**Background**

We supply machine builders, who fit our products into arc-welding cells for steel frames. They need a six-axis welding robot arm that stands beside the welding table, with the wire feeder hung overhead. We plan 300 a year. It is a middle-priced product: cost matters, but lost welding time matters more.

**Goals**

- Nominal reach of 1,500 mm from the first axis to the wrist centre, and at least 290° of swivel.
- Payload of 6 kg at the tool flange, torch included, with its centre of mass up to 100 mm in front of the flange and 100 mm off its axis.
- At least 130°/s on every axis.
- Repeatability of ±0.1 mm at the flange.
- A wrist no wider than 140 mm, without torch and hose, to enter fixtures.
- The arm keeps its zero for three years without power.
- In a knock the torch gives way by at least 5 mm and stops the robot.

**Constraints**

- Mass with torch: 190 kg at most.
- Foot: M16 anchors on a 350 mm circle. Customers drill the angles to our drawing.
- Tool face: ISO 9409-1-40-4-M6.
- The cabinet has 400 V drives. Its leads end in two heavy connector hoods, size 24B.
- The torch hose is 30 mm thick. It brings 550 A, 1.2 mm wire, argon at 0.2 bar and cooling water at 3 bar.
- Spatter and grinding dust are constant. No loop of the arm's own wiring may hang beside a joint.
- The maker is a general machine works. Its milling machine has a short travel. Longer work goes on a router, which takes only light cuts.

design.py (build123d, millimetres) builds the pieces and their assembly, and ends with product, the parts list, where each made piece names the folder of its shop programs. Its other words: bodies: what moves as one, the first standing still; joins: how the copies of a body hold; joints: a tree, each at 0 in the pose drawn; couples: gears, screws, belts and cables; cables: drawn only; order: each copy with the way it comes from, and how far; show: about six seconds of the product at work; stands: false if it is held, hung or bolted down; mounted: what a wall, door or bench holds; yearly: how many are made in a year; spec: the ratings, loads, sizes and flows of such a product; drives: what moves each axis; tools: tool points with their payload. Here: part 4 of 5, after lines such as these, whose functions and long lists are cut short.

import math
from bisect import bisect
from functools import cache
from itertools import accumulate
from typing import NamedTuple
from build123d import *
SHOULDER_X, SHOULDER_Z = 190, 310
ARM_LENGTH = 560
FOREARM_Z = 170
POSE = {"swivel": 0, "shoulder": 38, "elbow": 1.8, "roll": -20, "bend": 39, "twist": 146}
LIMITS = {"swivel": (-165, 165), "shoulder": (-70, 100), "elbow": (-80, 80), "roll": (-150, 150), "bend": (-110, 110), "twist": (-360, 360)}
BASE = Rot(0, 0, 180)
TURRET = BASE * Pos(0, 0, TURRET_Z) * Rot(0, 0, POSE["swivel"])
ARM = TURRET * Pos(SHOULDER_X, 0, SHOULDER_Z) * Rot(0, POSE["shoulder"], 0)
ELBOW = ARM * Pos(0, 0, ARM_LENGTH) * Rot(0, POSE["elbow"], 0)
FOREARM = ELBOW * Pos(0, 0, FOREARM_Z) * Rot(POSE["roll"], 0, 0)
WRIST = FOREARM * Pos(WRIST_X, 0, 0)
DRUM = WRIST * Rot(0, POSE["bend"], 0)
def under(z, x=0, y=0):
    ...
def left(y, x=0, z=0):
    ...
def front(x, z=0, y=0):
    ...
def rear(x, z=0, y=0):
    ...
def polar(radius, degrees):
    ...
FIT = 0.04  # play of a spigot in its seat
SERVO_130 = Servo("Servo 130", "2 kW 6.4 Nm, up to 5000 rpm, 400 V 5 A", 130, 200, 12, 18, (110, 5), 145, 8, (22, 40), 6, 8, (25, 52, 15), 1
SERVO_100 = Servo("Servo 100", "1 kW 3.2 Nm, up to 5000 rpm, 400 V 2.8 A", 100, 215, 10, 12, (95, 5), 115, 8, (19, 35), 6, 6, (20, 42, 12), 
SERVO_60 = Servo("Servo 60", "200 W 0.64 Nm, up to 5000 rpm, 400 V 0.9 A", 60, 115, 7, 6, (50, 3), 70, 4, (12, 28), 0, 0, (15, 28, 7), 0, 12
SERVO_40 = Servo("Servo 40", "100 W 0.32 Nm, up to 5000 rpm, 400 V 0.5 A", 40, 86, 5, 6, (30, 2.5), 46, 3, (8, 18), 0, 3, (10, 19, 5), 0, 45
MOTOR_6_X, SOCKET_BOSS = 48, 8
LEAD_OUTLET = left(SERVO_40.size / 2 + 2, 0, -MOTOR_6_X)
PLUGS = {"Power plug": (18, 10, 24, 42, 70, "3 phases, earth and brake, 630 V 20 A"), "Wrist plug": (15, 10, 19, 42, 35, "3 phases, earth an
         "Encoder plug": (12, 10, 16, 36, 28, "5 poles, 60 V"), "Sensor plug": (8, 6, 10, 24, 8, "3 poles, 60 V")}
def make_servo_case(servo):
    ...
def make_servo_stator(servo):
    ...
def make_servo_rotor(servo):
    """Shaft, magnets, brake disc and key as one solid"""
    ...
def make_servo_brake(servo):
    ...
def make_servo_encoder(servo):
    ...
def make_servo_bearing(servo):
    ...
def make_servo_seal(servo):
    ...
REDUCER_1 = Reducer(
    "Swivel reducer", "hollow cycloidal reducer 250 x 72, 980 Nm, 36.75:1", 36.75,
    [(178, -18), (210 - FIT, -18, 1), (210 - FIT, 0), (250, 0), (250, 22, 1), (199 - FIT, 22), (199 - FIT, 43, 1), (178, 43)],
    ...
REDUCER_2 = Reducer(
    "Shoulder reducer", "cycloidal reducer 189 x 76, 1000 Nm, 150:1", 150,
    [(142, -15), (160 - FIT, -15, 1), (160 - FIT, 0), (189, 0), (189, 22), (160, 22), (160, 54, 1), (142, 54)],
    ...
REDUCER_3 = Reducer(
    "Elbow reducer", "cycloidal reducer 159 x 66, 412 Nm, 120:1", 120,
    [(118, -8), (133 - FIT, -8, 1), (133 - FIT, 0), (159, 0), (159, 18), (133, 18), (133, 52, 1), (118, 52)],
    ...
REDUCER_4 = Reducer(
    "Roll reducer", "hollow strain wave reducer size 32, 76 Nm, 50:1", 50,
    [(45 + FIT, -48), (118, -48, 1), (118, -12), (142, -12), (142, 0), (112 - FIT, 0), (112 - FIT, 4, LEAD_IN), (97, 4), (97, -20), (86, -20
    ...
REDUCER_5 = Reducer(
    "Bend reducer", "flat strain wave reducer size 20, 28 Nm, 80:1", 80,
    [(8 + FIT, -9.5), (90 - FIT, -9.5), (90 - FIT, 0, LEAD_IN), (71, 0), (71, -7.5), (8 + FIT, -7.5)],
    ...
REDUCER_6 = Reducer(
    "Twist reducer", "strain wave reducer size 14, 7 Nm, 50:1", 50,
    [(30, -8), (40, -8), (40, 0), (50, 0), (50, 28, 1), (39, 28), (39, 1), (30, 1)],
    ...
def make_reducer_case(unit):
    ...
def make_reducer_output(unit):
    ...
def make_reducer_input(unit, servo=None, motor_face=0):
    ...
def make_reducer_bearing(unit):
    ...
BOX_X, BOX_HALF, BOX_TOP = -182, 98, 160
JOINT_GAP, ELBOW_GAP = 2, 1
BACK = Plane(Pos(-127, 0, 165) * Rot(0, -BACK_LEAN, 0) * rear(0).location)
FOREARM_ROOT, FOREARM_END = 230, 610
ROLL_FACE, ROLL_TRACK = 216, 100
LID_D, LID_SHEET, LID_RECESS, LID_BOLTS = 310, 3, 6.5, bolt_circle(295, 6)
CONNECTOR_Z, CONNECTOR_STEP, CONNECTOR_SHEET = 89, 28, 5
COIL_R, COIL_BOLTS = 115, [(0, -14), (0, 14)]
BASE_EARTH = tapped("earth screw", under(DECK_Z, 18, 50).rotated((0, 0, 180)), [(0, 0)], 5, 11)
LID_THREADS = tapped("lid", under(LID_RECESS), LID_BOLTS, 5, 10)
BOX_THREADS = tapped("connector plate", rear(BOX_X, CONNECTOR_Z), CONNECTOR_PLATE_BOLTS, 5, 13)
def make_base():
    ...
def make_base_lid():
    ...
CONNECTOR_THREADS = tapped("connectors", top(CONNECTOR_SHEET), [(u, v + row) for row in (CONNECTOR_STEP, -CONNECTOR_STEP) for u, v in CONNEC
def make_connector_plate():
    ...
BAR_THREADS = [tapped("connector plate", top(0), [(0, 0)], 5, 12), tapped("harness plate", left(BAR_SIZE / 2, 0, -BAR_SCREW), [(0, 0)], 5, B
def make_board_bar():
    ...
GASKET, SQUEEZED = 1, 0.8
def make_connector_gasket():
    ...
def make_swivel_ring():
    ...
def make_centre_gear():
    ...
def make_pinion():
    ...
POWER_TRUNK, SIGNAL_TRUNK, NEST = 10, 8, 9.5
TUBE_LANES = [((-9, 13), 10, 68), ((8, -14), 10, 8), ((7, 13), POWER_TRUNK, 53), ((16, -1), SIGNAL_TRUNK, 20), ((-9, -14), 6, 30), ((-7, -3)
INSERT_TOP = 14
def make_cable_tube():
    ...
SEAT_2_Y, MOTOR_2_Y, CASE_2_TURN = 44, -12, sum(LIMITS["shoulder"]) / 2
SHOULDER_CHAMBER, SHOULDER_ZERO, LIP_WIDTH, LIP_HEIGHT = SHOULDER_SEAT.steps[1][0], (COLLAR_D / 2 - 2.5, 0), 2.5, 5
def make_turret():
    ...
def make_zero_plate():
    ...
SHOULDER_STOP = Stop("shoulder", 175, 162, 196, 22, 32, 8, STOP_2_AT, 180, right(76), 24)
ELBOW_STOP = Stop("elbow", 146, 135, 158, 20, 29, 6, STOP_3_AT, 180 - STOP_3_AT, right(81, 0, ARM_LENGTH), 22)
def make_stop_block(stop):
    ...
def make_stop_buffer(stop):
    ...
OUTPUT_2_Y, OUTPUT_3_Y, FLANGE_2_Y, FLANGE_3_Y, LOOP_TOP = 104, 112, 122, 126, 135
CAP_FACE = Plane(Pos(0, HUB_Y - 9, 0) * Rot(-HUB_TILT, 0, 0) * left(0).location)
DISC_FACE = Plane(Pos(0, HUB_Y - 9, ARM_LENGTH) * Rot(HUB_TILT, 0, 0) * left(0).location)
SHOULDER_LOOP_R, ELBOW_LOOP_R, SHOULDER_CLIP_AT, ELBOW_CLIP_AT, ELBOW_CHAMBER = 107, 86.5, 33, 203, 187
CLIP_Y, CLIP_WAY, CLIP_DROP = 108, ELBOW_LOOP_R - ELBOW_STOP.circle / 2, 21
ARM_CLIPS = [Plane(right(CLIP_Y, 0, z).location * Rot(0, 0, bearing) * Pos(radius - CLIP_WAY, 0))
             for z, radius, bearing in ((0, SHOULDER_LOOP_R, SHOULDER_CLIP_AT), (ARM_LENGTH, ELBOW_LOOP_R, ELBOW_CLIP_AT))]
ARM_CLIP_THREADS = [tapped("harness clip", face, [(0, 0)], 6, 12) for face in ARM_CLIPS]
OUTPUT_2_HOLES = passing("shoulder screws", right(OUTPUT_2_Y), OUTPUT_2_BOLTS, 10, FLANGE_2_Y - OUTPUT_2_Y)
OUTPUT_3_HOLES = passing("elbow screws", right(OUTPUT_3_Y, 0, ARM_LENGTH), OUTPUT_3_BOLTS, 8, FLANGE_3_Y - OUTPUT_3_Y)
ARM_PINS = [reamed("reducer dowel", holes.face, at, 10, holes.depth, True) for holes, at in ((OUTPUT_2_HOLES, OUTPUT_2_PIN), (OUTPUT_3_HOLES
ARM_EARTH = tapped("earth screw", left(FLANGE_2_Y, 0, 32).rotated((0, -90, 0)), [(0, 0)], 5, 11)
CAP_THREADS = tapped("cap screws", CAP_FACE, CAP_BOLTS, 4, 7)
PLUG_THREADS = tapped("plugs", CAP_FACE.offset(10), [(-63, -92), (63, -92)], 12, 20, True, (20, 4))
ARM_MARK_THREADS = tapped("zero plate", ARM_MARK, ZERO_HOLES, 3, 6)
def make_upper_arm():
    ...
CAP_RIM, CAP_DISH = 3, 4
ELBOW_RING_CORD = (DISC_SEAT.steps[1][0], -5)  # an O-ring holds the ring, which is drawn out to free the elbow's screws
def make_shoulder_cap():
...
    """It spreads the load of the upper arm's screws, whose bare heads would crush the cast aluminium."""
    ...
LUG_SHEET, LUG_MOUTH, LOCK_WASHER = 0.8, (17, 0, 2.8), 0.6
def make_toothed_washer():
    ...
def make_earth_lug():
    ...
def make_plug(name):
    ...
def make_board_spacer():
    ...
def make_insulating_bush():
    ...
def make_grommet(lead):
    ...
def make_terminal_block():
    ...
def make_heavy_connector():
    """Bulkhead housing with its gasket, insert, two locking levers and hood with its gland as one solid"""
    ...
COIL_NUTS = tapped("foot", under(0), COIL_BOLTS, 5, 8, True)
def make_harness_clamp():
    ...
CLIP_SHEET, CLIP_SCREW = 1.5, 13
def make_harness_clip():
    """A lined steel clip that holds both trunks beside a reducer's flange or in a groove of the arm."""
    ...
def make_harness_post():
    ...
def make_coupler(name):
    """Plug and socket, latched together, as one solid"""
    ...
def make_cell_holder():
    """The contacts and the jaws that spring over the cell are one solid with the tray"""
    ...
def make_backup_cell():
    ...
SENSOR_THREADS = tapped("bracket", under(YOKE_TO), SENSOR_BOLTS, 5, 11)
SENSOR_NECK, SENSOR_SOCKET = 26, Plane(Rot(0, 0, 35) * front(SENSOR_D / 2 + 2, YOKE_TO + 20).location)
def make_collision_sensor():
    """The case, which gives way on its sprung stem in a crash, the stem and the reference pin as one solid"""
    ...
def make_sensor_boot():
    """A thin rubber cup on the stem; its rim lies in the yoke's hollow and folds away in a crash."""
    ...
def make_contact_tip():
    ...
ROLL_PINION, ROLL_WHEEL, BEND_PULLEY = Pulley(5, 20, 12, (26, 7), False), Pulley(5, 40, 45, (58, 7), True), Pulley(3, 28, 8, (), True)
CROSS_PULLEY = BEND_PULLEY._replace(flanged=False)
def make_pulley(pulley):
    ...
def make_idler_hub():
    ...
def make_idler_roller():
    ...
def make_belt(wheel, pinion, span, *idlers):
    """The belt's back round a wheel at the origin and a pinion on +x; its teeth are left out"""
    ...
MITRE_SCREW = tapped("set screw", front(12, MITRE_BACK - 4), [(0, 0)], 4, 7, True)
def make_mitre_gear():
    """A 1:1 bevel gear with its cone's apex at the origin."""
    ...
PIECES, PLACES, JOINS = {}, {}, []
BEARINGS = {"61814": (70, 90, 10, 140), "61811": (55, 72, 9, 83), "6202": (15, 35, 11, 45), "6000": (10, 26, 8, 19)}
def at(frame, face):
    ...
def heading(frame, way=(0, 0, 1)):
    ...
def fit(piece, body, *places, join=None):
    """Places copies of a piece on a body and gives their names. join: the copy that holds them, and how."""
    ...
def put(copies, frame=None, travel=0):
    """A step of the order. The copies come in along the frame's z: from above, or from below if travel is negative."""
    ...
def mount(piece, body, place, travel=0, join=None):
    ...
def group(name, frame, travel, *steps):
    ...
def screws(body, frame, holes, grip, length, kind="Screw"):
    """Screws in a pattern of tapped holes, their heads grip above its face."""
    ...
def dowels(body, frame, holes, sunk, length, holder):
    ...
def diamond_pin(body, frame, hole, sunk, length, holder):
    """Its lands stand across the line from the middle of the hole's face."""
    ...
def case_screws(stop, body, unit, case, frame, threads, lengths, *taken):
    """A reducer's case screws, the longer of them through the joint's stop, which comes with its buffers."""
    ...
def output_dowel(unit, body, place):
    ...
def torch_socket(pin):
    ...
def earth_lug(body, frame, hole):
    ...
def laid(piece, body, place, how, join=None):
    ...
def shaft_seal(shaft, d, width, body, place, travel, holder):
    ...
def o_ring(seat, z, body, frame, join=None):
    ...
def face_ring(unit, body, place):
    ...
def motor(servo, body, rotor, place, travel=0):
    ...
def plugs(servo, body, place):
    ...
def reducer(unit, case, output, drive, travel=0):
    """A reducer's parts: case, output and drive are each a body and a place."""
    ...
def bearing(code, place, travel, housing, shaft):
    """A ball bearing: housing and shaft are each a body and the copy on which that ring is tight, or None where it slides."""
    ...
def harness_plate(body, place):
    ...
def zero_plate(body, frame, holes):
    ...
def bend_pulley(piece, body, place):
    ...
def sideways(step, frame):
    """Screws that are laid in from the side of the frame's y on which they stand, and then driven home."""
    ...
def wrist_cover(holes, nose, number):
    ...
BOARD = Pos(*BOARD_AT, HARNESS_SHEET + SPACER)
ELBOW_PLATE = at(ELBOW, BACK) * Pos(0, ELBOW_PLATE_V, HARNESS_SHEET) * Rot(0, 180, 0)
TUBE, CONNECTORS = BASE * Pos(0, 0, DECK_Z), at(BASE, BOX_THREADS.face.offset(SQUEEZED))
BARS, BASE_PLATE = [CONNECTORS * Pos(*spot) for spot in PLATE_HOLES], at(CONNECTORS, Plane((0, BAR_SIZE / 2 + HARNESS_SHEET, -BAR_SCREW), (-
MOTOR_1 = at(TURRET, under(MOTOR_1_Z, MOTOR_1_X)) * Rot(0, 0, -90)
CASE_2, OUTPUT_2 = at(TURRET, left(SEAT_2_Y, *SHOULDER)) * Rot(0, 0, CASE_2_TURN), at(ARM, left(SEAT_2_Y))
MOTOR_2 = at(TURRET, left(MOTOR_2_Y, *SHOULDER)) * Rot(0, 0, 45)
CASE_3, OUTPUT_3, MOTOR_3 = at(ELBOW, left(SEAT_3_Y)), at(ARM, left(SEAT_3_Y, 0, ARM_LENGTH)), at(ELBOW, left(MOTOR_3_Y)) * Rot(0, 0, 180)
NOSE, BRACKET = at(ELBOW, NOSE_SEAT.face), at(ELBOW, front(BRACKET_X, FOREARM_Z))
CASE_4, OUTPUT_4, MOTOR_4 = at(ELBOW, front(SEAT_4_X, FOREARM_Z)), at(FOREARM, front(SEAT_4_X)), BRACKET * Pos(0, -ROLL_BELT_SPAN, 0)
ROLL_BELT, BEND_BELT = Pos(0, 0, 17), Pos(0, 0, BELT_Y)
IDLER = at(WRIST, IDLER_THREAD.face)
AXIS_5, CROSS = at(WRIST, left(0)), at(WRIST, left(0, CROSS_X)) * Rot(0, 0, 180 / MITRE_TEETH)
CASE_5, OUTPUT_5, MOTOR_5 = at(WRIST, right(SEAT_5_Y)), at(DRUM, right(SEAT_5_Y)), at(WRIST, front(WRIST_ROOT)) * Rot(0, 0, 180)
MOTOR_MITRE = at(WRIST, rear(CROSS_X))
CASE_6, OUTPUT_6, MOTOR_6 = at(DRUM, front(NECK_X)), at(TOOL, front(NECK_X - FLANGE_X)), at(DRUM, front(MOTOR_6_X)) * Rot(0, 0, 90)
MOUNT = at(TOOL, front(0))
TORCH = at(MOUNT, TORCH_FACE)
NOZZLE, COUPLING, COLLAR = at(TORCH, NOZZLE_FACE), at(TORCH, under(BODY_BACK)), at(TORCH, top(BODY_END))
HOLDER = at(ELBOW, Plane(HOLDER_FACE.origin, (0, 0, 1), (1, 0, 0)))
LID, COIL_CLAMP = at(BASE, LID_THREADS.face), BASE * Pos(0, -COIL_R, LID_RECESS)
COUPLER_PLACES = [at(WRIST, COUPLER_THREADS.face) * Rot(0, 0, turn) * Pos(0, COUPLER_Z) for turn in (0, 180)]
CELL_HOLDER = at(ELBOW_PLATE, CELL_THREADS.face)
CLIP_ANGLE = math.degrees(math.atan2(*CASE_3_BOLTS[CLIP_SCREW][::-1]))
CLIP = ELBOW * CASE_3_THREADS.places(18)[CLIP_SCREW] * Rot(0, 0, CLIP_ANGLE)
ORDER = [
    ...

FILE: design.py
    *group(
        "upper arm", OUTPUT_2, 40,
        mount("Upper arm", "upper arm", ARM),
        *(diamond_pin("upper arm", ARM, pin, sunk, 30, "Upper arm-1") for pin, sunk in zip(ARM_PINS, (16, 14))),
        put(fit("Harness clip", "upper arm", *(at(ARM, face) for face in ARM_CLIPS)), OUTPUT_2, -60),
        *(screws("upper arm", ARM, threads, CLIP_SHEET, 12, "Button screw") for threads in ARM_CLIP_THREADS)),
    put(fit("Hard washer", "upper arm", *(OUTPUT_2 * spot for spot in REDUCER_2.output_holes[0].places(OUTPUT_2_HOLES.depth))), OUTPUT_2, 60),
    screws("upper arm", OUTPUT_2, REDUCER_2.output_holes[0], OUTPUT_2_HOLES.depth + WASHER_THICK, 35), *earth_lug("upper arm", ARM, ARM_EARTH),

    # Axis 3: the elbow housing is built on the bench and bolted to the arm.
    *group(
        "elbow", CASE_3, -40,
        mount("Elbow housing", "elbow housing", ELBOW),
        shaft_seal(32, 47, 7, "elbow housing", at(ELBOW, left(SEAT_3_Y - 16)), 70, "Elbow housing-1"),
        *group(
            "elbow reducer", CASE_3, 80,
            reducer(REDUCER_3, ("elbow housing", CASE_3), ("upper arm", OUTPUT_3), ("elbow rotor", MOTOR_3 * Pos(0, 0, SEAT_3_Y - MOTOR_3_Y))),
            o_ring(*REDUCER_3.cord, "elbow housing", CASE_3), face_ring(REDUCER_3, "upper arm", OUTPUT_3)),
        *case_screws(ELBOW_STOP, "elbow housing", REDUCER_3, CASE_3, ELBOW, CASE_3_THREADS, (30, 50), CLIP_SCREW),
        mount(f"Joint seal {ELBOW_CHAMBER}", "elbow housing", at(ELBOW, ELBOW_REBATE.face.offset(ELBOW_GAP - LIP_HEIGHT)), 30, ("Elbow housing-1", "press")),
        mount("Harness clip", "elbow housing", CLIP, 50), screws("elbow housing", ELBOW, CASE_3_THREADS.only(CLIP_SCREW), 18 + CLIP_SHEET, 30),
        screws("elbow housing", ELBOW, ELBOW_DRAIN, -1, 10, "Set screw"), screws("elbow housing", ELBOW, NOSE_THREADS, -2.5, 6, "Set screw"),
        *(screws("elbow housing", ELBOW, CLIP_THREADS.only(k), -sunk, 8, "Set screw") for k, sunk in enumerate((5.5, 11, 17))),
        *(mount(f"Grommet {lead}", "elbow housing", ELBOW * spot, 15, ("Elbow housing-1", "press")) for lead, spot in zip((8, 6), GROMMET_HOLES.places(-7))),
        *(put(fit(half, "elbow housing", HOLDER), CASE_3, -20) for half in ("Hose holder", "Holder cap")), screws("elbow housing", ELBOW, HOLDER_THREADS, HOLDER_GRIP, 55),
        *group("elbow motor", MOTOR_3, -160, motor(SERVO_100, "elbow housing", "elbow rotor", MOTOR_3), o_ring(95, 2.5, "elbow housing", MOTOR_3)),
        screws("elbow housing", ELBOW, MOTOR_3_THREADS, SERVO_100.flange, 20),
        screws("elbow rotor", MOTOR_3, *SERVO_100.shaft_end(), 18, 30), *plugs(SERVO_100, "elbow housing", MOTOR_3)),
    screws("upper arm", OUTPUT_3, REDUCER_3.output_holes[0], OUTPUT_3_HOLES.depth, 30),

    # Axis 4: reducer, belt and motor go into the nose as one module on the dark flange.
    *group(
        "roll drive", NOSE, 270,
        mount("Forearm flange", "elbow housing", NOSE),
        reducer(REDUCER_4, ("elbow housing", CASE_4), ("forearm", OUTPUT_4), ("roll input", CASE_4), -20),
        screws("elbow housing", NOSE, CASE_4_THREADS, 12, 20),
        mount("Roll pulley", "roll input", BRACKET * ROLL_BELT, -25), screws("roll input", BRACKET * ROLL_BELT, ROLL_WHEEL.screw, -0.5, 6, "Set screw"),
        laid("Roll belt", "elbow housing", BRACKET * ROLL_BELT * Rot(0, 0, -90), "wound"),  # an endless belt, laid over its pulley
        mount("Motor bracket", "elbow housing", BRACKET, -30), screws("elbow housing", CASE_4, REDUCER_4.case_holes[1], BRACKET_THICK, 40),
        *group(
            "roll motor", MOTOR_4, -35,
            motor(SERVO_60, "elbow housing", "roll rotor", MOTOR_4),
            mount("Roll motor pulley", "roll rotor", MOTOR_4 * ROLL_BELT, 25), screws("roll rotor", MOTOR_4 * ROLL_BELT, ROLL_PINION.screw, 0, 8, "Set screw")),
        screws("elbow housing", BRACKET, MOTOR_4_THREADS, SERVO_60.flange, 14), *plugs(SERVO_60, "elbow housing", MOTOR_4),
        mount("Cable sleeve", "elbow housing", BRACKET, -110), screws("elbow housing", BRACKET, SLEEVE_THREADS, 4, 10),
        shaft_seal(ROLL_TRACK, 120, 8, "elbow housing", at(NOSE, under(FLANGE_THICK)), -20, "Forearm flange-1")),
    screws("elbow housing", ELBOW, RIM_THREADS, FLANGE_THICK - RIM_HOLES.sink[1], 16),
    output_dowel(REDUCER_4, "forearm", OUTPUT_4),
    *group("forearm", OUTPUT_4, 30, mount("Forearm", "forearm", FOREARM), mount("Wear sleeve", "forearm", at(FOREARM, rear(FOREARM_ROOT)), 20, ("Forearm-1", "press"))),
    screws("forearm", OUTPUT_4, REDUCER_4.output_holes[0], ROOT_FLANGE, 25),
    *(pin("forearm", FOREARM, FOREARM_PINS.only(k), 9, 18, "Forearm-1") for k, pin in enumerate((dowels, diamond_pin))),

    # Axes 5 and 6: the wrist plugs into the forearm with its motor.
    *group(
        "wrist", MOTOR_5, 140,
        mount("Wrist housing", "forearm", WRIST),
        *group(
            "cross shaft", CROSS, 95,
            mount("Cross shaft", "cross shaft", CROSS),
            mount("Mitre gear", "cross shaft", CROSS, -65), screws("cross shaft", CROSS, MITRE_SCREW, -1, 6, "Set screw"),
            bearing("6000", CROSS * Pos(0, 0, -32), -12, ("forearm", None), ("cross shaft", "Cross shaft-1")),
            bearing("6202", CROSS * Pos(0, 0, 32), 28, ("forearm", None), ("cross shaft", "Cross shaft-1")),
            *bend_pulley("Cross pulley", "cross shaft", CROSS * BEND_BELT)),
        mount("Bearing retainer", "forearm", at(WRIST, CROSS_SEAT.face), 18), screws("forearm", WRIST, RETAINER_THREADS, RETAINER_THICK, 6),
        *group(
            "bend motor", MOTOR_5, -45,
            motor(SERVO_60, "forearm", "bend rotor", MOTOR_5), mount("Gear spacer", "bend rotor", MOTOR_5, 30),
            mount("Mitre gear", "bend rotor", MOTOR_MITRE, -20), screws("bend rotor", MOTOR_MITRE, MITRE_SCREW, -1, 6, "Set screw")),
        screws("forearm", WRIST, MOTOR_5_THREADS, SERVO_60.flange, 14), *plugs(SERVO_60, "forearm", MOTOR_5),
        *group(
            "drum", MOTOR_5, 105,
            mount("Wrist drum", "drum", DRUM),
            *group(
                "twist drive", CASE_6, 100,
                reducer(REDUCER_6, ("drum", CASE_6), ("tool", OUTPUT_6), ("twist rotor", MOTOR_6 * Pos(0, 0, NECK_X - MOTOR_6_X))),
                motor(SERVO_40, "drum", "twist rotor", MOTOR_6, -25),
                screws("drum", CASE_6, REDUCER_6.case_holes[1], SERVO_40.flange, 10), screws("twist rotor", MOTOR_6, *SERVO_40.shaft_end(), 4, 10)),
            screws("drum", DRUM, CASE_6_THREADS, 6, 12)),
        shaft_seal(*BEND_SEAL, "forearm", at(WRIST, left(SEAT_5_Y - BEND_SEAL[2])), 35, "Wrist housing-1"),
        *group(
            "bend reducer", CASE_5, -40,
            reducer(REDUCER_5, ("forearm", CASE_5), ("drum", OUTPUT_5), ("bend input", CASE_5)), output_dowel(REDUCER_5, "drum", OUTPUT_5),
            *bend_pulley("Bend pulley", "bend input", AXIS_5 * BEND_BELT)),
        screws("forearm", WRIST, CASE_5_THREADS, 9.5, 16), screws("drum", OUTPUT_5, REDUCER_5.output_holes[0], OUTPUT_5_HOLES.depth, 30),
        *group(
            "trunnion", AXIS_5, -40, mount("Trunnion", "drum", at(DRUM, TRUNNION_THREADS.face)),
            bearing("61811", at(WRIST, left(LEAD_FLOOR)), 20, ("forearm", None), ("drum", "Trunnion-1"))),
        screws("drum", DRUM, TRUNNION_THREADS, 10.5, 16),
        *(mount(name, "forearm", place, 25) for name, place in zip(COUPLERS, COUPLER_PLACES)), screws("forearm", WRIST, COUPLER_THREADS, RETAINER_THICK, 6),
        laid("Bend belt", "forearm", AXIS_5 * BEND_BELT * Rot(0, 0, 180), "wound"),  # an endless belt, slid on over the flangeless pulley
        put(fit("Idler hub", "forearm", IDLER) + fit("Idler roller", "idler", IDLER), IDLER, 18), screws("forearm", WRIST, IDLER_THREAD, IDLER_HUB, 20, "Button screw")),
    *sideways(screws("forearm", FOREARM, WRIST_THREADS, WRIST_FLANGE, 20), FOREARM),
    output_dowel(REDUCER_6, "tool", OUTPUT_6), mount("Tool flange", "tool", MOUNT, 10),
    screws("tool", OUTPUT_6, REDUCER_6.output_holes[0], OUTPUT_6_HOLES.depth - OUTPUT_6_HOLES.sink[1], 10),

    # Boards, connectors, covers and plugs.
    mount("Cable insert", "base", TUBE, -25, ("Cable tube-1", "press")),
    *group(
        "lid", LID, 90, mount("Base lid", "base", LID),
        mount("Harness clamp", "base", COIL_CLAMP, 10), screws("base", COIL_CLAMP, COIL_NUTS, LID_SHEET, 10, "Button screw")),
    screws("base", BASE, LID_THREADS, LID_SHEET, 10, "Button screw"),
    mount("Connector gasket", "base", at(BASE, BOX_THREADS.face), 30),
    *group(
        "connector panel", CONNECTORS, 100,
        mount("Connector plate", "base", CONNECTORS),
        put(fit("Board bar", "base", *BARS), CONNECTORS, -10), *(screws("base", bar, BAR_THREADS[0], CONNECTOR_SHEET, 14) for bar in BARS),
        *group("base board", BASE_PLATE, -30, *harness_plate("base", BASE_PLATE)), *(screws("base", bar, BAR_THREADS[1], HARNESS_SHEET, 10) for bar in BARS),
        *(mount(name, "base", CONNECTORS * Pos(0, side * CONNECTOR_STEP, CONNECTOR_SHEET), 30) for name, side in (("Heavy connector", 1), ("Signal connector", -1))),
        screws("base", CONNECTORS, CONNECTOR_THREADS, 5, 10)),
    screws("base", BASE, BOX_THREADS, CONNECTOR_SHEET + SQUEEZED, 16),
    *group(
        "elbow board", ELBOW_PLATE, -40, *harness_plate("elbow housing", ELBOW_PLATE),
        mount("Terminal block", "elbow housing", at(ELBOW_PLATE, TERMINAL_THREADS.face), 10), screws("elbow housing", ELBOW_PLATE, TERMINAL_THREADS, 3, 6)),
    screws("elbow housing", ELBOW, ELBOW_PLATE_THREADS, HARNESS_SHEET, 10),
    mount("Cell holder", "elbow housing", CELL_HOLDER, 10), screws("elbow housing", ELBOW_PLATE, CELL_THREADS, 3, 6),
    put(fit("Backup cell", "elbow housing", at(CELL_HOLDER, front(0, CELL_RISE)), join=("Cell holder-1", "snap")), CELL_HOLDER, 30),
    mount("Cover gasket", "elbow housing", at(ELBOW, BACK), 30),
    mount("Rear cover", "elbow housing", at(ELBOW, BACK.offset(SQUEEZED)), 30), screws("elbow housing", ELBOW, COVER_THREADS, COVER_SEAT + SQUEEZED, 12),  # screws with a nylon patch
    put(fit("Blanking plug", "upper arm", at(ARM, left(FLANGE_2_Y)), at(ARM, left(FLANGE_3_Y, 0, ARM_LENGTH))), OUTPUT_2, 60),
    mount("Shoulder cap", "upper arm", at(ARM, CAP_FACE), 20), screws("upper arm", ARM, CAP_THREADS, CAP_RIM, 8, "Button screw"),
    put(fit("Blanking plug", "upper arm", *(ARM * spot for spot in PLUG_THREADS.places(-PLUG_THREADS.sink[1]))), at(ARM, CAP_FACE), 15),
    *group(
        "elbow ring", at(ARM, DISC_FACE), 25,
        mount("Elbow ring", "upper arm", at(ARM, DISC_FACE)), o_ring(*ELBOW_RING_CORD, "upper arm", at(ARM, DISC_FACE), ("Elbow ring-1", "press"))),
    mount("Disc gasket", "upper arm", at(ARM, DISC_FACE), 25, ("Elbow ring-1", "press")),
    mount("Elbow disc", "upper arm", at(ARM, DISC_FACE), 25, ("Disc gasket-1", "press")),
    mount("Blanking plug", "forearm", FOREARM * FOREARM_PORT.places(-FOREARM_PORT.sink[1])[0], 15),
    mount("Cover plug", "forearm", at(FOREARM, FOREARM_SPARE_PORT.face), 6, ("Forearm-1", "press")),
    *zero_plate("upper arm", ARM, ARM_MARK_THREADS), *zero_plate("forearm", FOREARM, FOREARM_MARK_THREADS),
    *wrist_cover(SIDE_THREADS[0], SIDE_NOSE_THREADS[0], 1), *wrist_cover(SIDE_THREADS[1], SIDE_NOSE_THREADS[1], 2),

    # Torch mount and torch.
    mount("Insulating pin", "tool", MOUNT * Pos(*TOOL_PIN[0], -TOOL_PIN_HOLE.depth), 10, ("Tool flange-1", "glue")),
    mount("Insulating disc", "tool", MOUNT, 20), mount("Sensor adapter", "tool", MOUNT, 20),
    put(fit("Insulating bush", "tool", *(MOUNT * spot for spot in ADAPTER_HOLES.places(-8))), MOUNT, 20), screws("tool", MOUNT, TOOL_THREADS, 12.5, 20),
    *group(
        "sensor", MOUNT, 20, mount("Collision sensor", "tool", MOUNT),
        mount("Torch bracket", "tool", MOUNT, -40), screws("tool", MOUNT, SENSOR_THREADS, YOKE_HOLES.depth - YOKE_HOLES.sink[1], 16),
        mount("Sensor boot", "tool", MOUNT, -25, ("Collision sensor-1", "press"))),
    *(screws("tool", MOUNT, holes, -5, 16, "Set screw") for holes in STEM_SCREWS),
    mount("Torch clamp", "tool", TORCH, 20), screws("tool", MOUNT, CLAMP_THREADS, 13, 25),
    *group(
        "torch body", TORCH, -50, mount("Torch body", "tool", TORCH), mount("Torch sleeve", "tool", TORCH, 60, ("Torch body-1", "glue")),
        mount("Key pin", "tool", TORCH * KEY_HOLE.places(-KEY_HOLE.depth)[0], 12, ("Torch body-1", "glue")), *torch_socket(INDEX_PIN_HOLES[0]), *torch_socket(INDEX_PIN_HOLES[1])),
    screws("tool", TORCH, PINCH_THREAD._replace(face=PINCH_HOLE.face), 0, 20),
    mount("Hose coupling", "tool", COUPLING, 12), mount("Sensor plug", "tool", at(MOUNT, SENSOR_SOCKET), 10),
    *group("handle", TORCH, -55, mount("Union nut", "tool", COUPLING), mount("Torch handle", "tool", TORCH, -40, ("Union nut-1", "press"))),
    mount("Hose grip", "tool", TORCH * Pos(0, 0, HANDLE_END), -18, ("Torch handle-1", "press")),
    # The neck is silver-brazed by torch with its union nut captive; the plastic nut and the sleeve then slide on round the bend.
    *group(
        "neck", TORCH, 30,
        mount("Torch neck", "tool", TORCH),
        {"put": fit("Inner tube", "tool", TORCH), "along": "Torch neck-1"},
        mount("Tip holder", "tool", NOZZLE, 20, ("Torch neck-1", "solder")),
        mount("Union nut", "tool", COLLAR, -30), mount("Neck collar", "tool", COLLAR, -45, ("Torch neck-1", "solder")),
        {"put": fit("Torch nut", "tool", TORCH, join=("Union nut-2", "press")), "along": "Torch neck-1"},
        laid("Neck sleeve", "tool", TORCH, "threaded"), laid("Coolant tube", "tool", TORCH, "threaded", ("Neck collar-1", "press")),
        mount("Nozzle insulator", "tool", NOZZLE, 65, ("Torch neck-1", "glue")), mount("Nozzle seat", "tool", NOZZLE, 60, ("Nozzle insulator-1", "glue"))),
    laid("Wire liner", "tool", TORCH, "threaded"),  # it runs on through the whole hose
    mount("Contact tip", "tool", NOZZLE * Pos(0, 0, TIP_THREAD[1]), 12), mount("Gas nozzle", "tool", NOZZLE, 60),
]
JOINS += [["O-ring 120-1", "Upper arm-1", "press"], ["Torch sleeve-1", "Torch clamp-1", "clamp"], ["Inner tube-1", "Tip holder-1", "solder"], ["Inner tube-1", "Neck collar-1", "solder"]]


# ---------------------------------------------------------------- cables
def leg(body, frame, *points):
    return [(body, (frame * Pos(*point)).position) for point in points]


def cable(d, *legs, finish="black rubber"):
    """A cable along the corners of its legs; each corner is rounded as widely as its neighbours allow."""
    bodies, points = zip(*(corner for part in legs for corner in part))
    runs = [b - a for a, b in zip(points, points[1:])]
    sharp = [0, *(math.tan(math.radians(a.get_angle(b)) / 2) + 1e-3 for a, b in zip(runs, runs[1:])), 0]
    radii = [0.96 * run.length / (a + b) for run, a, b in zip(runs, sharp, sharp[1:])]
    ways = [run.normalized() for run in runs]
    spots = [(bodies[0], points[0], ways[0])]
    for k in range(1, len(points) - 1):
        radius = min(radii[k - 1], radii[k], 12 * d)
        if sharp[k] > 0.01:
            crest = points[k] + (ways[k] - ways[k - 1]).normalized() * radius * (math.hypot(1, sharp[k]) - 1)
            spots += [(bodies[k], points[k] - ways[k - 1] * radius * sharp[k], ways[k - 1]), (bodies[k], crest, (ways[k - 1] + ways[k]).normalized())]
        spots.append((bodies[k], points[k] + ways[k] * radius * sharp[k], ways[k]))
    spots.append((bodies[-1], points[-1], ways[-1]))
    kept = [spots[0]]
    for spot in spots[1:-1]:
        if min((spot[1] - kept[-1][1]).length, (spot[1] - points[-1]).length) > d:
            kept.append(spot)
    return {"d": d, "finish": finish, "through": [[body, [round(v, 2) for v in point], [round(v, 4) for v in way]] for body, point, way in [*kept, spots[-1]]]}


def to_plug(body, servo, place, socket, *straight):
    """The last corners of a lead: straight into the power (0) or encoder (1) plug."""
    mouth, plug = servo.sockets()[socket]
    return leg(body, at(place, mouth), *((0, 0, PLUGS[plug][3] + away) for away in (*straight, 0)))


def from_board(body, plate, spot, straight):
    return leg(body, plate * BOARD, (*spot, BOARD_SIZE[2]), (*spot, BOARD_SIZE[2] + straight))


def from_terminal(u, v, straight):
    return leg("elbow housing", ELBOW_PLATE * Pos(*TERMINAL_AT, HARNESS_SHEET + TERMINAL_SIZE[2]), (u, v, 0), (u, v, straight))


def up_tube(lane, height):
    """Through the clamp on the lid, round the base's hollow and up the cable tube; from the clamp on, the cable is free to twist."""
    (x, y), _, layer = TUBE_LANES[lane]
    z = LID_RECESS + layer
    return [*leg("base", BASE, (-45, -COIL_R, z), (-7, -COIL_R, z), (7, -COIL_R, z)), *wrap("base", BASE * Rot(-90, 0, 0), COIL_R, -z, -80, 120),
            *leg("base", BASE, (-123, 89, z), (-83, y - 12, z), (x, y, z)), *leg("base", TUBE, (x, y, -8), (x, y, INSERT_TOP)), *leg("turret", TURRET, (x, y, height))]


def from_connector(y, z):
    return leg("base", BASE, (CONTACT_X, y, z), (-125, y, z))


def from_lug(body, frame, hole):
    return leg(body, at(frame, hole.face) * Pos(LUG_MOUTH), (0, 0, 0), (6, 0, 0))


def wrap(body, frame, radius, y, start, end):
    """Corners that lay a cable round a joint's reducer."""
    count = math.ceil(abs(end - start) / 40)
    step = (end - start) / count
    spots = [polar(radius / math.cos(math.radians(step / 2)), start + (k + 0.5) * step) for k in range(count)]
    return leg(body, frame, *((x, y, z) for x, z in spots))


def turn_back(body, frame, radius, y0, y1, angle):
    """The rolling bend in which a cable, laid clockwise, changes its track and runs back."""
    half = abs(y1 - y0) / 2
    spots = [polar(half / math.cos(math.radians(22.5)), a) for a in (-67.5, -22.5, 22.5, 67.5)]
    spots = [(polar(radius + 0.6, angle - math.degrees(along / radius)), (y0 + y1) / 2 + math.copysign(1, y1 - y0) * across) for along, across in spots]
    return leg(body, frame, *((x, y, z) for (x, z), y in spots))


def trunk(nest):
    """From the cable tube round the shoulder, up the arm and round the elbow. The signal cable lies nest inside the power cable."""
    shoulder, elbow = TURRET * Pos(SHOULDER_X, 0, SHOULDER_Z), ARM * Pos(0, 0, ARM_LENGTH)
    in_turret, in_arm, in_housing = 50 + nest, CLIP_Y + CLIP_DROP - nest, SEAT_3_Y + 18 - CLIP_DROP + nest
    return [*leg("turret", TURRET, *((SHOULDER_X - SHOULDER_LOOP_R, in_turret, z) for z in (185, 234))),
            *wrap("turret", shoulder, SHOULDER_LOOP_R, in_turret, 180, -42), *turn_back("turret", shoulder, SHOULDER_LOOP_R, in_turret, in_arm, -42),
            *wrap("upper arm", ARM, SHOULDER_LOOP_R, in_arm, -42 + POSE["shoulder"], SHOULDER_CLIP_AT), *leg("upper arm", ARM, (34, in_arm, 144), (-24, in_arm, 395)),
            *wrap("upper arm", elbow, ELBOW_LOOP_R, in_arm, ELBOW_CLIP_AT, 158), *turn_back("upper arm", elbow, ELBOW_LOOP_R, in_arm, in_housing, 158),
            *wrap("elbow housing", ELBOW, ELBOW_LOOP_R, in_housing, 158 + POSE["elbow"], 360 - CLIP_ANGLE),
            *leg("elbow housing", ELBOW * Rot(0, CLIP_ANGLE, 0), (ELBOW_LOOP_R, in_housing, 30 + 5 * nest))]


def through_roll(y, z):
    return [*leg("elbow housing", ELBOW, (70, y, FOREARM_Z + z), (BRACKET_X, y, FOREARM_Z + z)), *leg("forearm", ELBOW, (330, y, FOREARM_Z + z))]


def to_coupler(number, side):
    """Along the forearm to the power (0) or encoder (1) coupler."""
    length, _, height = list(COUPLERS.values())[number]
    y, z = LEAD_FLOOR - height / 2, side * COUPLER_Z
    return [*leg("forearm", FOREARM, (440, -39, z), (545, -39, z), (595, y, z)), *leg("forearm", WRIST, (COUPLER_X - length / 2, y, z))]


def twist_lead(number, side, layer):
    """A lead of the twist motor: through the trunnion, and once round it like a clock spring, to its coupler."""
    length, _, height = list(COUPLERS.values())[number]
    x, y, z = (WRIST.inverse() * at(MOTOR_6, LEAD_OUTLET) * Pos(3 * side, 0)).position
    turn = [(u, layer, side * v) for u, v in ((-34, side * z), (-34, -34), (31, -34), (31, 31), (-22, 31))]
    end = [(u, LEAD_FLOOR - height / 2, side * COUPLER_Z) for u in (-50, COUPLER_X + length / 2)]
    return [*leg("drum", WRIST, (x, y, z), (x, layer, z)), *leg("forearm", WRIST, *turn, *end)]


# Supply, all from the cabinet through the base's two connectors:
#   motors 1 and 2: a 400 V drive each, 5 A rated and 15 A peak; own leads of 4 x 1.5 + 2 x 0.5 mm2 from the power connector
#   motors 3 to 6: a 400 V drive each, 2.8, 0.9, 0.9 and 0.5 A rated, three times that at peak; a trunk of 4 x 1 + 20 x 0.25 mm2 fine-stranded
#     600 V ETFE cores to the terminal block, and from there one lead each, of 6 x 0.25 mm2 to the wrist's motors
#   brakes: six 24 V outputs of 0.3 to 1 A, on the two thin cores of each motor lead; they close when the stop circuit opens
#   encoders: 5 V, 0.1 A each, with a serial pair to each drive; axes 1 and 2 by the base's board, 3 to 6 by the signal trunk and the elbow's board
#   thermal protectors: each is read by its motor's encoder, which reports it over the serial pair
#   encoder turn counters: 3.6 V, 0.2 mA in all, for over four years from the cell under the rear cover, which is changed with the 5 V on;
#     a core of the signal trunk takes it down to the base's board
#   collision sensor: 24 V break contact in the stop circuit, by a plug and a lead that runs on in the hose's jacket
#   torch: 550 A, wire, gas and coolant by the hose from the overhead feeder; the work's return lead goes straight to the welding source
#   earth: a core of each motor lead earths that motor's link; base and upper arm, which carry no motor, have a wire and screw of their own
#   fuses, the drives' current limits and the stop buttons are the cabinet's; each board has a 1 A fuse, and a resistor and diode at the cell's socket
POWER, SIGNAL, EARTH = "#e07818 rubber", "#2f7d3b rubber", "green and yellow plastic"
CONTACT_X, POWER_Z, SIGNAL_Z = BOX_X + 8, CONNECTOR_Z + CONNECTOR_STEP - 8, CONNECTOR_Z - CONNECTOR_STEP - 8
HOSE_EYE_AT = (HOLDER_FACE.origin.X, HOLDER_FACE.origin.Y - HOLDER_RISE, HOLDER_FACE.origin.Z)
HOSE = cable(HOSE_D, leg("tool", TORCH, (0, 0, COUPLING_END), (0, 0, HANDLE_END - 70)),
             leg("elbow housing", ELBOW, (470, -108, 116), (380, -112, 104), (190, -135, 72), (70, *HOSE_EYE_AT[1:]), (-70, *HOSE_EYE_AT[1:]), (-215, -135, 22), (-400, -135, 42)),
             leg("base", BASE, (123, -135, 1455), (2, -135, 1675)))
# The sensor's lead enters the hose's jacket far enough behind the handle for that to be screwed off
SENSOR_LEAD = cable(4, leg("tool", at(MOUNT, SENSOR_SOCKET), *((0, 0, PLUGS["Sensor plug"][3] + away) for away in (0, 22))),
                    leg("tool", TORCH, (27, -6, HANDLE_END + 10), (22, 0, HANDLE_END - 35)))
SENSOR_LEAD["through"] += HOSE["through"][3:]
CABLES = [
    cable(10, from_connector(38, POWER_Z), leg("base", BASE, (-34, 38, POWER_Z), (-59, -73, 99)), up_tube(0, 100), to_plug("turret", SERVO_130, MOTOR_1, 0, 30), finish=POWER),
    cable(10, from_connector(0, POWER_Z), leg("base", BASE, (-49, 0, POWER_Z), (-66, -81, 25)), up_tube(1, 110), leg("turret", TURRET, (25, -50, 215)),
          to_plug("turret", SERVO_130, MOTOR_2, 0, 70), finish=POWER),
    cable(POWER_TRUNK, from_connector(20, POWER_Z), leg("base", BASE, (-43, 20, POWER_Z), (-67, -71, 82)), up_tube(2, 122), trunk(0), from_terminal(4, -10, 60)[::-1], finish=POWER),
    cable(SIGNAL_TRUNK, from_connector(-30, SIGNAL_Z), leg("base", BASE, (-88, -78, 30)), up_tube(3, 90), trunk(NEST),
          from_board("elbow housing", ELBOW_PLATE, BOARD_INLET, 40)[::-1], finish=SIGNAL),
    cable(6, from_connector(-1, SIGNAL_Z)[:1], from_board("base", BASE_PLATE, BOARD_INLET, 32)[::-1], finish=SIGNAL),
    cable(6, from_board("base", BASE_PLATE, BOARD_OUTLETS[2], 43), leg("base", BASE, (-71, -63, 64)), up_tube(4, 100), to_plug("turret", SERVO_130, MOTOR_1, 1, 30), finish=SIGNAL),
    cable(6, from_board("base", BASE_PLATE, BOARD_OUTLETS[3], 32), leg("base", BASE, (-87, -81, 50)), up_tube(5, 130), leg("turret", TURRET, (30, -45, 245)),
          to_plug("turret", SERVO_130, MOTOR_2, 1, 70), finish=SIGNAL),
    cable(2.5, leg("elbow housing", CELL_HOLDER, (0, -14.5, 6), (0, -55, 6), (0, -55, -26)), from_board("elbow housing", ELBOW_PLATE, BOARD_CELL, 13)[::-1], finish="red plastic"),
    cable(8, from_terminal(-6, -14, 30), leg("elbow housing", ELBOW, (-26, 9, 75)), to_plug("elbow housing", SERVO_100, MOTOR_3, 0, 65), finish=POWER),
    cable(6, from_board("elbow housing", ELBOW_PLATE, BOARD_OUTLETS[0], 45), to_plug("elbow housing", SERVO_100, MOTOR_3, 1, 78, 42), finish=SIGNAL),
    cable(6, from_terminal(-6, 2, 28), to_plug("elbow housing", SERVO_60, MOTOR_4, 0, 28), finish=POWER),
    cable(5, from_board("elbow housing", ELBOW_PLATE, BOARD_OUTLETS[1], 35), to_plug("elbow housing", SERVO_60, MOTOR_4, 1, 20), finish=SIGNAL),
    cable(6, from_terminal(6, 6, 70), through_roll(3, -7), to_plug("forearm", SERVO_60, MOTOR_5, 0, 40), finish=POWER),
    cable(5, from_board("elbow housing", ELBOW_PLATE, BOARD_OUTLETS[3], 70), through_roll(-4, 4), to_plug("forearm", SERVO_60, MOTOR_5, 1, 40), finish=SIGNAL),
    cable(5, from_terminal(-4, 14, 42), through_roll(4, 7), to_coupler(0, 1), finish=POWER),
    cable(4, from_board("elbow housing", ELBOW_PLATE, BOARD_OUTLETS[2], 50), through_roll(-5, -4), to_coupler(1, -1), finish=SIGNAL),
    cable(5, twist_lead(0, 1, -44.5), finish=POWER),
    cable(4, twist_lead(1, -1, -52.5), finish=SIGNAL),
    cable(3, from_connector(50, POWER_Z + 9), leg("base", BASE, (-27, 50, POWER_Z + 9)), from_lug("base", BASE, BASE_EARTH)[::-1], finish=EARTH),
    # The arm's earth wire branches from the power trunk; it is drawn to the trunk's lower clip
    cable(3, from_lug("upper arm", ARM, ARM_EARTH), leg("upper arm", ARM, (0, 140, 71), (25, 140, 110)),
          leg("upper arm", at(ARM, ARM_CLIPS[0]), (CLIP_WAY, 45, -32), (CLIP_WAY - 5, 4, -25.5)), finish=EARTH),
    HOSE, SENSOR_LEAD,
]


# ---------------------------------------------------------------- joints
def hinge(name, on, moves, frame, axis=(0, 0, 1)):
    joint = {"name": name, "type": "hinge", "on": on, "moves": moves, "at": list(frame.position), "axis": heading(frame, axis)}
    return joint | ({"range": [end - POSE[name] for end in LIMITS[name]]} if name in LIMITS else {})


def geared(follows, drive, unit, sense):
    return {"follows": follows, "drive": drive, "ratio": sense * unit.ratio, "between": [f"{unit.name} input-1", f"{unit.name} output-1"], "unit": True}


def drive(joint, servo, number, rated, peak, speed):
    return {"joint": joint, "by": [f"{servo.name} stator-{number}", f"{servo.name} rotor-{number}"], "rated": rated, "peak": peak, "speed": speed, "brake": True}


def move(seconds, *angles):
    return {"move": dict(zip(POSE, angles)), "seconds": seconds}


SEAM = [(18.4, 6.2, -9.6, -1.8, 8.4, 18), (14, 3.5, -5.3, -1.9, 5.6, 14.3), (9.4, 1.5, -2.4, -1.6, 3.4, 10), (4.7, 0.4, -0.6, -1, 1.5, 5.2), (0, 0, 0, 0, 0, 0),
        (-4.7, 0.4, -0.6, 1.4, -1, -5.6), (-9.4, 1.5, -2.4, 3.1, -1.5, -11.6)]


def in_coupling(x, y):
    return list((COUPLING * Pos(x, y, BODY_BACK - COUPLING_END - 2)).position)


def copies(name, piece):
    return [place * piece for place in PLACES[name]]


if __name__ == "__main__":
    assembly = Compound(children=[
        *copies("Base", make_base()),  # Base
        *copies("Diamond pin 10x30", make_diamond_pin(10, 30)),  # Diamond pin 10x30
        *copies("Cable tube", make_cable_tube()),  # Cable tube
        *copies("O-ring 62", make_o_ring(62)),  # O-ring 62
        *copies("Screw M5x14", make_screw(5, 14)),  # Screw M5x14
        *copies("Earth lug", make_earth_lug()),  # Earth lug
        *copies("Toothed washer", make_toothed_washer()),  # Toothed washer
        *copies("Screw M5x10", make_screw(5, 10)),  # Screw M5x10
        *copies("Turret", make_turret()),  # Turret
        *copies("Bearing 61814 outer", make_bearing_ring(*BEARINGS["61814"][:3], outer=True)),  # Bearing 61814 outer
        *copies("Bearing 61814 inner", make_bearing_ring(*BEARINGS["61814"][:3], outer=False)),  # Bearing 61814 inner
        *copies("Swivel reducer case", make_reducer_case(REDUCER_1)),  # Swivel reducer case
        *copies("Swivel reducer output", make_reducer_output(REDUCER_1)),  # Swivel reducer output
        *copies("Swivel reducer input", make_reducer_input(REDUCER_1)),  # Swivel reducer input
        *copies("Swivel reducer bearing", make_reducer_bearing(REDUCER_1)),  # Swivel reducer bearing
        *copies("O-ring 210", make_o_ring(210)),  # O-ring 210
        *copies("O-ring 110", make_o_ring(110)),  # O-ring 110
        *copies("Centre gear", make_centre_gear()),  # Centre gear
        *copies("Screw M5x12", make_screw(5, 12)),  # Screw M5x12
        *copies("Swivel ring", make_swivel_ring()),  # Swivel ring
        *copies("Screw M10x50", make_screw(10, 50)),  # Screw M10x50
        *copies("Stop bush", make_stop_bush()),  # Stop bush
        *copies("Stop cushion", make_stop_cushion()),  # Stop cushion
        *copies("Screw M12x30", make_screw(12, 30)),  # Screw M12x30
        *copies("Screw M12x40", make_screw(12, 40)),  # Screw M12x40
        *copies("Shaft seal 56x72x7", make_shaft_seal(56, 72, 7)),  # Shaft seal 56x72x7
        *copies("Harness post", make_harness_post()),  # Harness post
        *copies("Screw M5x25", make_screw(5, 25)),  # Screw M5x25
        *copies("Servo 130 case", make_servo_case(SERVO_130)),  # Servo 130 case
        *copies("Servo 130 stator", make_servo_stator(SERVO_130)),  # Servo 130 stator
        *copies("Servo 130 brake", make_servo_brake(SERVO_130)),  # Servo 130 brake
        *copies("Servo 130 encoder", make_servo_encoder(SERVO_130)),  # Servo 130 encoder
        *copies("Servo 130 seal", make_servo_seal(SERVO_130)),  # Servo 130 seal
        *copies("Servo 130 bearing", make_servo_bearing(SERVO_130)),  # Servo 130 bearing
        *copies("Servo 130 rotor", make_servo_rotor(SERVO_130)),  # Servo 130 rotor
        *copies("Power plug", make_plug("Power plug")),  # Power plug
        *copies("Encoder plug", make_plug("Encoder plug")),  # Encoder plug
        *copies("Pinion", make_pinion()),  # Pinion
        *copies("Set screw M6x8", make_set_screw(6, 8)),  # Set screw M6x8
        *copies("Screw M8x25", make_screw(8, 25)),  # Screw M8x25
        *copies("Grease nipple", make_grease_nipple()),  # Grease nipple
        *copies("Set screw M12x12", make_set_screw(12, 12)),  # Set screw M12x12
        *copies("Shaft seal 40x55x8", make_shaft_seal(40, 55, 8)),  # Shaft seal 40x55x8
        *copies("Shoulder reducer case", make_reducer_case(REDUCER_2)),  # Shoulder reducer case
        *copies("Shoulder reducer output", make_reducer_output(REDUCER_2)),  # Shoulder reducer output
        *copies("Shoulder reducer input", make_reducer_input(REDUCER_2, SERVO_130, MOTOR_2_Y - SEAT_2_Y)),  # Shoulder reducer input
        *copies("Shoulder reducer bearing", make_reducer_bearing(REDUCER_2)),  # Shoulder reducer bearing
        *copies("O-ring 160", make_o_ring(160)),  # O-ring 160
        *copies("O-ring 54", make_o_ring(54)),  # O-ring 54

        *copies("Shoulder buffer", make_stop_buffer(SHOULDER_STOP)),  # Shoulder buffer
        *copies("Screw M8x40", make_screw(8, 40)),  # Screw M8x40
        *copies("Dowel 8x24", make_dowel(8, 24)),  # Dowel 8x24
        *copies("Shoulder stop", make_stop_block(SHOULDER_STOP)),  # Shoulder stop
        *copies("Screw M8x60", make_screw(8, 60)),  # Screw M8x60
        *copies("Joint seal 236", make_joint_seal(236)),  # Joint seal 236
        *copies("Set screw M8x10", make_set_screw(8, 10)),  # Set screw M8x10
        *copies("Zero plate", make_zero_plate()),  # Zero plate
        *copies("Button screw M3x6", make_button_screw(3, 6)),  # Button screw M3x6
        *copies("Upper arm", make_upper_arm()),  # Upper arm
        *copies("Harness clip", make_harness_clip()),  # Harness clip
        *copies("Button screw M6x12", make_button_screw(6, 12)),  # Button screw M6x12
        *copies("Hard washer", make_hard_washer()),  # Hard washer
        *copies("Screw M10x35", make_screw(10, 35)),  # Screw M10x35
        *copies("Elbow housing", make_elbow_housing()),  # Elbow housing
        *copies("Shaft seal 32x47x7", make_shaft_seal(32, 47, 7)),  # Shaft seal 32x47x7
        *copies("Elbow reducer case", make_reducer_case(REDUCER_3)),  # Elbow reducer case
        *copies("Elbow reducer output", make_reducer_output(REDUCER_3)),  # Elbow reducer output
        *copies("Elbow reducer input", make_reducer_input(REDUCER_3, SERVO_100, MOTOR_3_Y - SEAT_3_Y)),  # Elbow reducer input
        *copies("Elbow reducer bearing", make_reducer_bearing(REDUCER_3)),  # Elbow reducer bearing
        *copies("O-ring 133", make_o_ring(133)),  # O-ring 133
        *copies("O-ring 44", make_o_ring(44)),  # O-ring 44
        *copies("Elbow buffer", make_stop_buffer(ELBOW_STOP)),  # Elbow buffer
        *copies("Screw M6x30", make_screw(6, 30)),  # Screw M6x30
        *copies("Dowel 6x20", make_dowel(6, 20)),  # Dowel 6x20
        *copies("Elbow stop", make_stop_block(ELBOW_STOP)),  # Elbow stop
        *copies("Screw M6x50", make_screw(6, 50)),  # Screw M6x50
        *copies("Joint seal 187", make_joint_seal(187)),  # Joint seal 187
        *copies("Set screw M6x6", make_set_screw(6, 6)),  # Set screw M6x6
        *copies("Set screw M8x8", make_set_screw(8, 8)),  # Set screw M8x8
        *copies("Grommet 8", make_grommet(8)),  # Grommet 8
        *copies("Grommet 6", make_grommet(6)),  # Grommet 6
        *copies("Hose holder", make_hose_holder()),  # Hose holder
        *copies("Holder cap", make_hose_holder(cap=True)),  # Holder cap
        *copies("Screw M6x55", make_screw(6, 55)),  # Screw M6x55
        *copies("Servo 100 case", make_servo_case(SERVO_100)),  # Servo 100 case
        *copies("Servo 100 stator", make_servo_stator(SERVO_100)),  # Servo 100 stator
        *copies("Servo 100 brake", make_servo_brake(SERVO_100)),  # Servo 100 brake
        *copies("Servo 100 encoder", make_servo_encoder(SERVO_100)),  # Servo 100 encoder
        *copies("Servo 100 bearing", make_servo_bearing(SERVO_100)),  # Servo 100 bearing
        *copies("Servo 100 rotor", make_servo_rotor(SERVO_100)),  # Servo 100 rotor
        *copies("O-ring 95", make_o_ring(95)),  # O-ring 95
        *copies("Screw M8x20", make_screw(8, 20)),  # Screw M8x20
        *copies("Screw M8x30", make_screw(8, 30)),  # Screw M8x30
        *copies("Forearm flange", make_forearm_flange()),  # Forearm flange
        *copies("Roll reducer case", make_reducer_case(REDUCER_4)),  # Roll reducer case
        *copies("Roll reducer output", make_reducer_output(REDUCER_4)),  # Roll reducer output
        *copies("Roll reducer input", make_reducer_input(REDUCER_4)),  # Roll reducer input
        *copies("Roll reducer bearing", make_reducer_bearing(REDUCER_4)),  # Roll reducer bearing
        *copies("Screw M5x20", make_screw(5, 20)),  # Screw M5x20
        *copies("Roll pulley", make_pulley(ROLL_WHEEL)),  # Roll pulley
        *copies("Set screw M4x6", make_set_screw(4, 6)),  # Set screw M4x6
        *copies("Roll belt", make_belt(ROLL_WHEEL, ROLL_PINION, ROLL_BELT_SPAN)),  # Roll belt
        *copies("Motor bracket", make_motor_bracket()),  # Motor bracket
        *copies("Screw M5x40", make_screw(5, 40)),  # Screw M5x40
        *copies("Servo 60 case", make_servo_case(SERVO_60)),  # Servo 60 case
        *copies("Servo 60 stator", make_servo_stator(SERVO_60)),  # Servo 60 stator
        *copies("Servo 60 brake", make_servo_brake(SERVO_60)),  # Servo 60 brake
        *copies("Servo 60 encoder", make_servo_encoder(SERVO_60)),  # Servo 60 encoder
        *copies("Servo 60 seal", make_servo_seal(SERVO_60)),  # Servo 60 seal
        *copies("Servo 60 bearing", make_servo_bearing(SERVO_60)),  # Servo 60 bearing
        *copies("Servo 60 rotor", make_servo_rotor(SERVO_60)),  # Servo 60 rotor
        *copies("Roll motor pulley", make_pulley(ROLL_PINION)),  # Roll motor pulley
        *copies("Set screw M4x8", make_set_screw(4, 8)),  # Set screw M4x8
        *copies("Screw M4x14", make_screw(4, 14)),  # Screw M4x14
        *copies("Wrist plug", make_plug("Wrist plug")),  # Wrist plug
        *copies("Cable sleeve", make_cable_sleeve()),  # Cable sleeve
        *copies("Screw M3x10", make_screw(3, 10)),  # Screw M3x10
        *copies("Shaft seal 100x120x8", make_shaft_seal(100, 120, 8)),  # Shaft seal 100x120x8
        *copies("Screw M5x16", make_screw(5, 16)),  # Screw M5x16
        *copies("Forearm", make_forearm()),  # Forearm
        *copies("Wear sleeve", make_wear_sleeve()),  # Wear sleeve
        *copies("Screw M6x25", make_screw(6, 25)),  # Screw M6x25
        *copies("Dowel 5x18", make_dowel(5, 18)),  # Dowel 5x18
        *copies("Diamond pin 5x18", make_diamond_pin(5, 18)),  # Diamond pin 5x18
        *copies("Wrist housing", make_wrist_housing()),  # Wrist housing
        *copies("Cross shaft", make_cross_shaft()),  # Cross shaft
        *copies("Mitre gear", make_mitre_gear()),  # Mitre gear
        *copies("Bearing 6000 outer", make_bearing_ring(*BEARINGS["6000"][:3], outer=True)),  # Bearing 6000 outer
        *copies("Bearing 6000 inner", make_bearing_ring(*BEARINGS["6000"][:3], outer=False)),  # Bearing 6000 inner
        *copies("Bearing 6202 outer", make_bearing_ring(*BEARINGS["6202"][:3], outer=True)),  # Bearing 6202 outer
        *copies("Bearing 6202 inner", make_bearing_ring(*BEARINGS["6202"][:3], outer=False)),  # Bearing 6202 inner
        *copies("Cross pulley", make_pulley(CROSS_PULLEY)),  # Cross pulley
        *copies("Bearing retainer", make_bearing_retainer()),  # Bearing retainer
        *copies("Screw M3x6", make_screw(3, 6)),  # Screw M3x6
        *copies("Gear spacer", make_gear_spacer()),  # Gear spacer
        *copies("Wrist drum", make_wrist_drum()),  # Wrist drum
        *copies("Twist reducer case", make_reducer_case(REDUCER_6)),  # Twist reducer case
        *copies("Twist reducer output", make_reducer_output(REDUCER_6)),  # Twist reducer output
        *copies("Twist reducer input", make_reducer_input(REDUCER_6, SERVO_40, MOTOR_6_X - NECK_X)),  # Twist reducer input
        *copies("Twist reducer bearing", make_reducer_bearing(REDUCER_6)),  # Twist reducer bearing
        *copies("Servo 40 case", make_servo_case(SERVO_40)),  # Servo 40 case
        *copies("Servo 40 stator", make_servo_stator(SERVO_40)),  # Servo 40 stator
        *copies("Servo 40 brake", make_servo_brake(SERVO_40)),  # Servo 40 brake
        *copies("Servo 40 encoder", make_servo_encoder(SERVO_40)),  # Servo 40 encoder
        *copies("Servo 40 seal", make_servo_seal(SERVO_40)),  # Servo 40 seal
        *copies("Servo 40 bearing", make_servo_bearing(SERVO_40)),  # Servo 40 bearing
        *copies("Servo 40 rotor", make_servo_rotor(SERVO_40)),  # Servo 40 rotor
        *copies("Screw M3x12", make_screw(3, 12)),  # Screw M3x12
        *copies("Shaft seal 70x78x5", make_shaft_seal(70, 78, 5)),  # Shaft seal 70x78x5
        *copies("Bend reducer case", make_reducer_case(REDUCER_5)),  # Bend reducer case
        *copies("Bend reducer output", make_reducer_output(REDUCER_5)),  # Bend reducer output
        *copies("Bend reducer input", make_reducer_input(REDUCER_5)),  # Bend reducer input
        *copies("Bend reducer bearing", make_reducer_bearing(REDUCER_5)),  # Bend reducer bearing
        *copies("Dowel 4x10", make_dowel(4, 10)),  # Dowel 4x10
        *copies("Bend pulley", make_pulley(BEND_PULLEY)),  # Bend pulley
        *copies("Screw M3x16", make_screw(3, 16)),  # Screw M3x16
        *copies("Screw M3x30", make_screw(3, 30)),  # Screw M3x30
        *copies("Trunnion", make_trunnion()),  # Trunnion
        *copies("Bearing 61811 outer", make_bearing_ring(*BEARINGS["61811"][:3], outer=True)),  # Bearing 61811 outer
        *copies("Bearing 61811 inner", make_bearing_ring(*BEARINGS["61811"][:3], outer=False)),  # Bearing 61811 inner
        *copies("Power coupler", make_coupler("Power coupler")),  # Power coupler
        *copies("Encoder coupler", make_coupler("Encoder coupler")),  # Encoder coupler
        *copies("Bend belt", make_belt(BEND_PULLEY, CROSS_PULLEY, -CROSS_X, (-IDLER_X, IDLER_Z))),  # Bend belt
        *copies("Idler hub", make_idler_hub()),  # Idler hub
        *copies("Idler roller", make_idler_roller()),  # Idler roller
        *copies("Button screw M4x20", make_button_screw(4, 20)),  # Button screw M4x20
        *copies("Screw M6x20", make_screw(6, 20)),  # Screw M6x20
        *copies("Tool flange", make_tool_flange()),  # Tool flange
        *copies("Screw M4x10", make_screw(4, 10)),  # Screw M4x10
        *copies("Cable insert", make_cable_insert()),  # Cable insert
        *copies("Base lid", make_base_lid()),  # Base lid
        *copies("Harness clamp", make_harness_clamp()),  # Harness clamp
        *copies("Button screw M5x10", make_button_screw(5, 10)),  # Button screw M5x10
        *copies("Connector gasket", make_connector_gasket()),  # Connector gasket
        *copies("Connector plate", make_connector_plate()),  # Connector plate
        *copies("Board bar", make_board_bar()),  # Board bar
        *copies("Harness plate", make_harness_plate()),  # Harness plate
        *copies("Board spacer", make_board_spacer()),  # Board spacer
        *copies("Encoder board", make_encoder_board()),  # Encoder board
        *copies("Heavy connector", make_heavy_connector()),  # Heavy connector
        *copies("Signal connector", make_heavy_connector()),  # Signal connector
        *copies("Terminal block", make_terminal_block()),  # Terminal block
        *copies("Cell holder", make_cell_holder()),  # Cell holder
        *copies("Backup cell", make_backup_cell()),  # Backup cell
        *copies("Cover gasket", make_cover_gasket()),  # Cover gasket
        *copies("Rear cover", make_rear_cover()),  # Rear cover
        *copies("Blanking plug", make_blanking_plug()),  # Blanking plug
        *copies("Shoulder cap", make_shoulder_cap()),  # Shoulder cap
        *copies("Button screw M4x8", make_button_screw(4, 8)),  # Button screw M4x8
        *copies("Elbow ring", make_elbow_ring()),  # Elbow ring
        *copies("O-ring 120", make_o_ring(120)),  # O-ring 120
        *copies("Disc gasket", make_disc_gasket()),  # Disc gasket
        *copies("Elbow disc", make_elbow_disc()),  # Elbow disc
        *copies("Cover plug", make_cover_plug(SIDE_COVER)),  # Cover plug
        *copies("Wrist gasket", make_wrist_gasket()),  # Wrist gasket
        *copies("Wrist cover", make_wrist_cover()),  # Wrist cover
        *copies("Countersunk screw M3x10", make_countersunk_screw(3, 10)),  # Countersunk screw M3x10
        *copies("Countersunk screw M3x30", make_countersunk_screw(3, 30)),  # Countersunk screw M3x30
        *copies("Centre plug", make_cover_plug(SIDE_COVER - 1)),  # Centre plug
        *copies("Insulating pin", make_dowel(6 - FIT, 18)),  # Insulating pin
        *copies("Insulating disc", make_insulating_disc()),  # Insulating disc
        *copies("Sensor adapter", make_sensor_adapter()),  # Sensor adapter
        *copies("Insulating bush", make_insulating_bush()),  # Insulating bush
        *copies("Collision sensor", make_collision_sensor()),  # Collision sensor
        *copies("Torch bracket", make_torch_bracket()),  # Torch bracket
        *copies("Sensor boot", make_sensor_boot()),  # Sensor boot
        *copies("Set screw M6x16", make_set_screw(6, 16)),  # Set screw M6x16
        *copies("Torch clamp", make_torch_clamp()),  # Torch clamp
        *copies("Torch body", make_torch_body()),  # Torch body
        *copies("Torch sleeve", make_torch_sleeve()),  # Torch sleeve
        *copies("Key pin", make_dowel(KEY_D - FIT, 12)),  # Key pin
        *copies("Coupling seal", make_coupling_seal()),  # Coupling seal
        *copies("Hose coupling", make_hose_coupling()),  # Hose coupling
        *copies("Sensor plug", make_plug("Sensor plug")),  # Sensor plug
        *copies("Union nut", make_union_nut()),  # Union nut
        *copies("Torch handle", make_torch_handle()),  # Torch handle
        *copies("Hose grip", make_hose_grip()),  # Hose grip
        *copies("Torch neck", make_torch_neck()),  # Torch neck
        *copies("Inner tube", make_inner_tube()),  # Inner tube
        *copies("Tip holder", make_tip_holder()),  # Tip holder
        *copies("Neck collar", make_neck_collar()),  # Neck collar
        *copies("Torch nut", make_torch_nut()),  # Torch nut
        *copies("Neck sleeve", make_neck_sleeve()),  # Neck sleeve
        *copies("Coolant tube", make_coolant_tube()),  # Coolant tube
        *copies("Nozzle insulator", make_nozzle_insulator()),  # Nozzle insulator
        *copies("Nozzle seat", make_nozzle_seat()),  # Nozzle seat
        *copies("Wire liner", make_wire_liner()),  # Wire liner
        *copies("Contact tip", make_contact_tip()),  # Contact tip
        *copies("Gas nozzle", make_gas_nozzle()),  # Gas nozzle
    ])

product = {
    "name": "Six-axis arc welding robot",
    "yearly": 300,
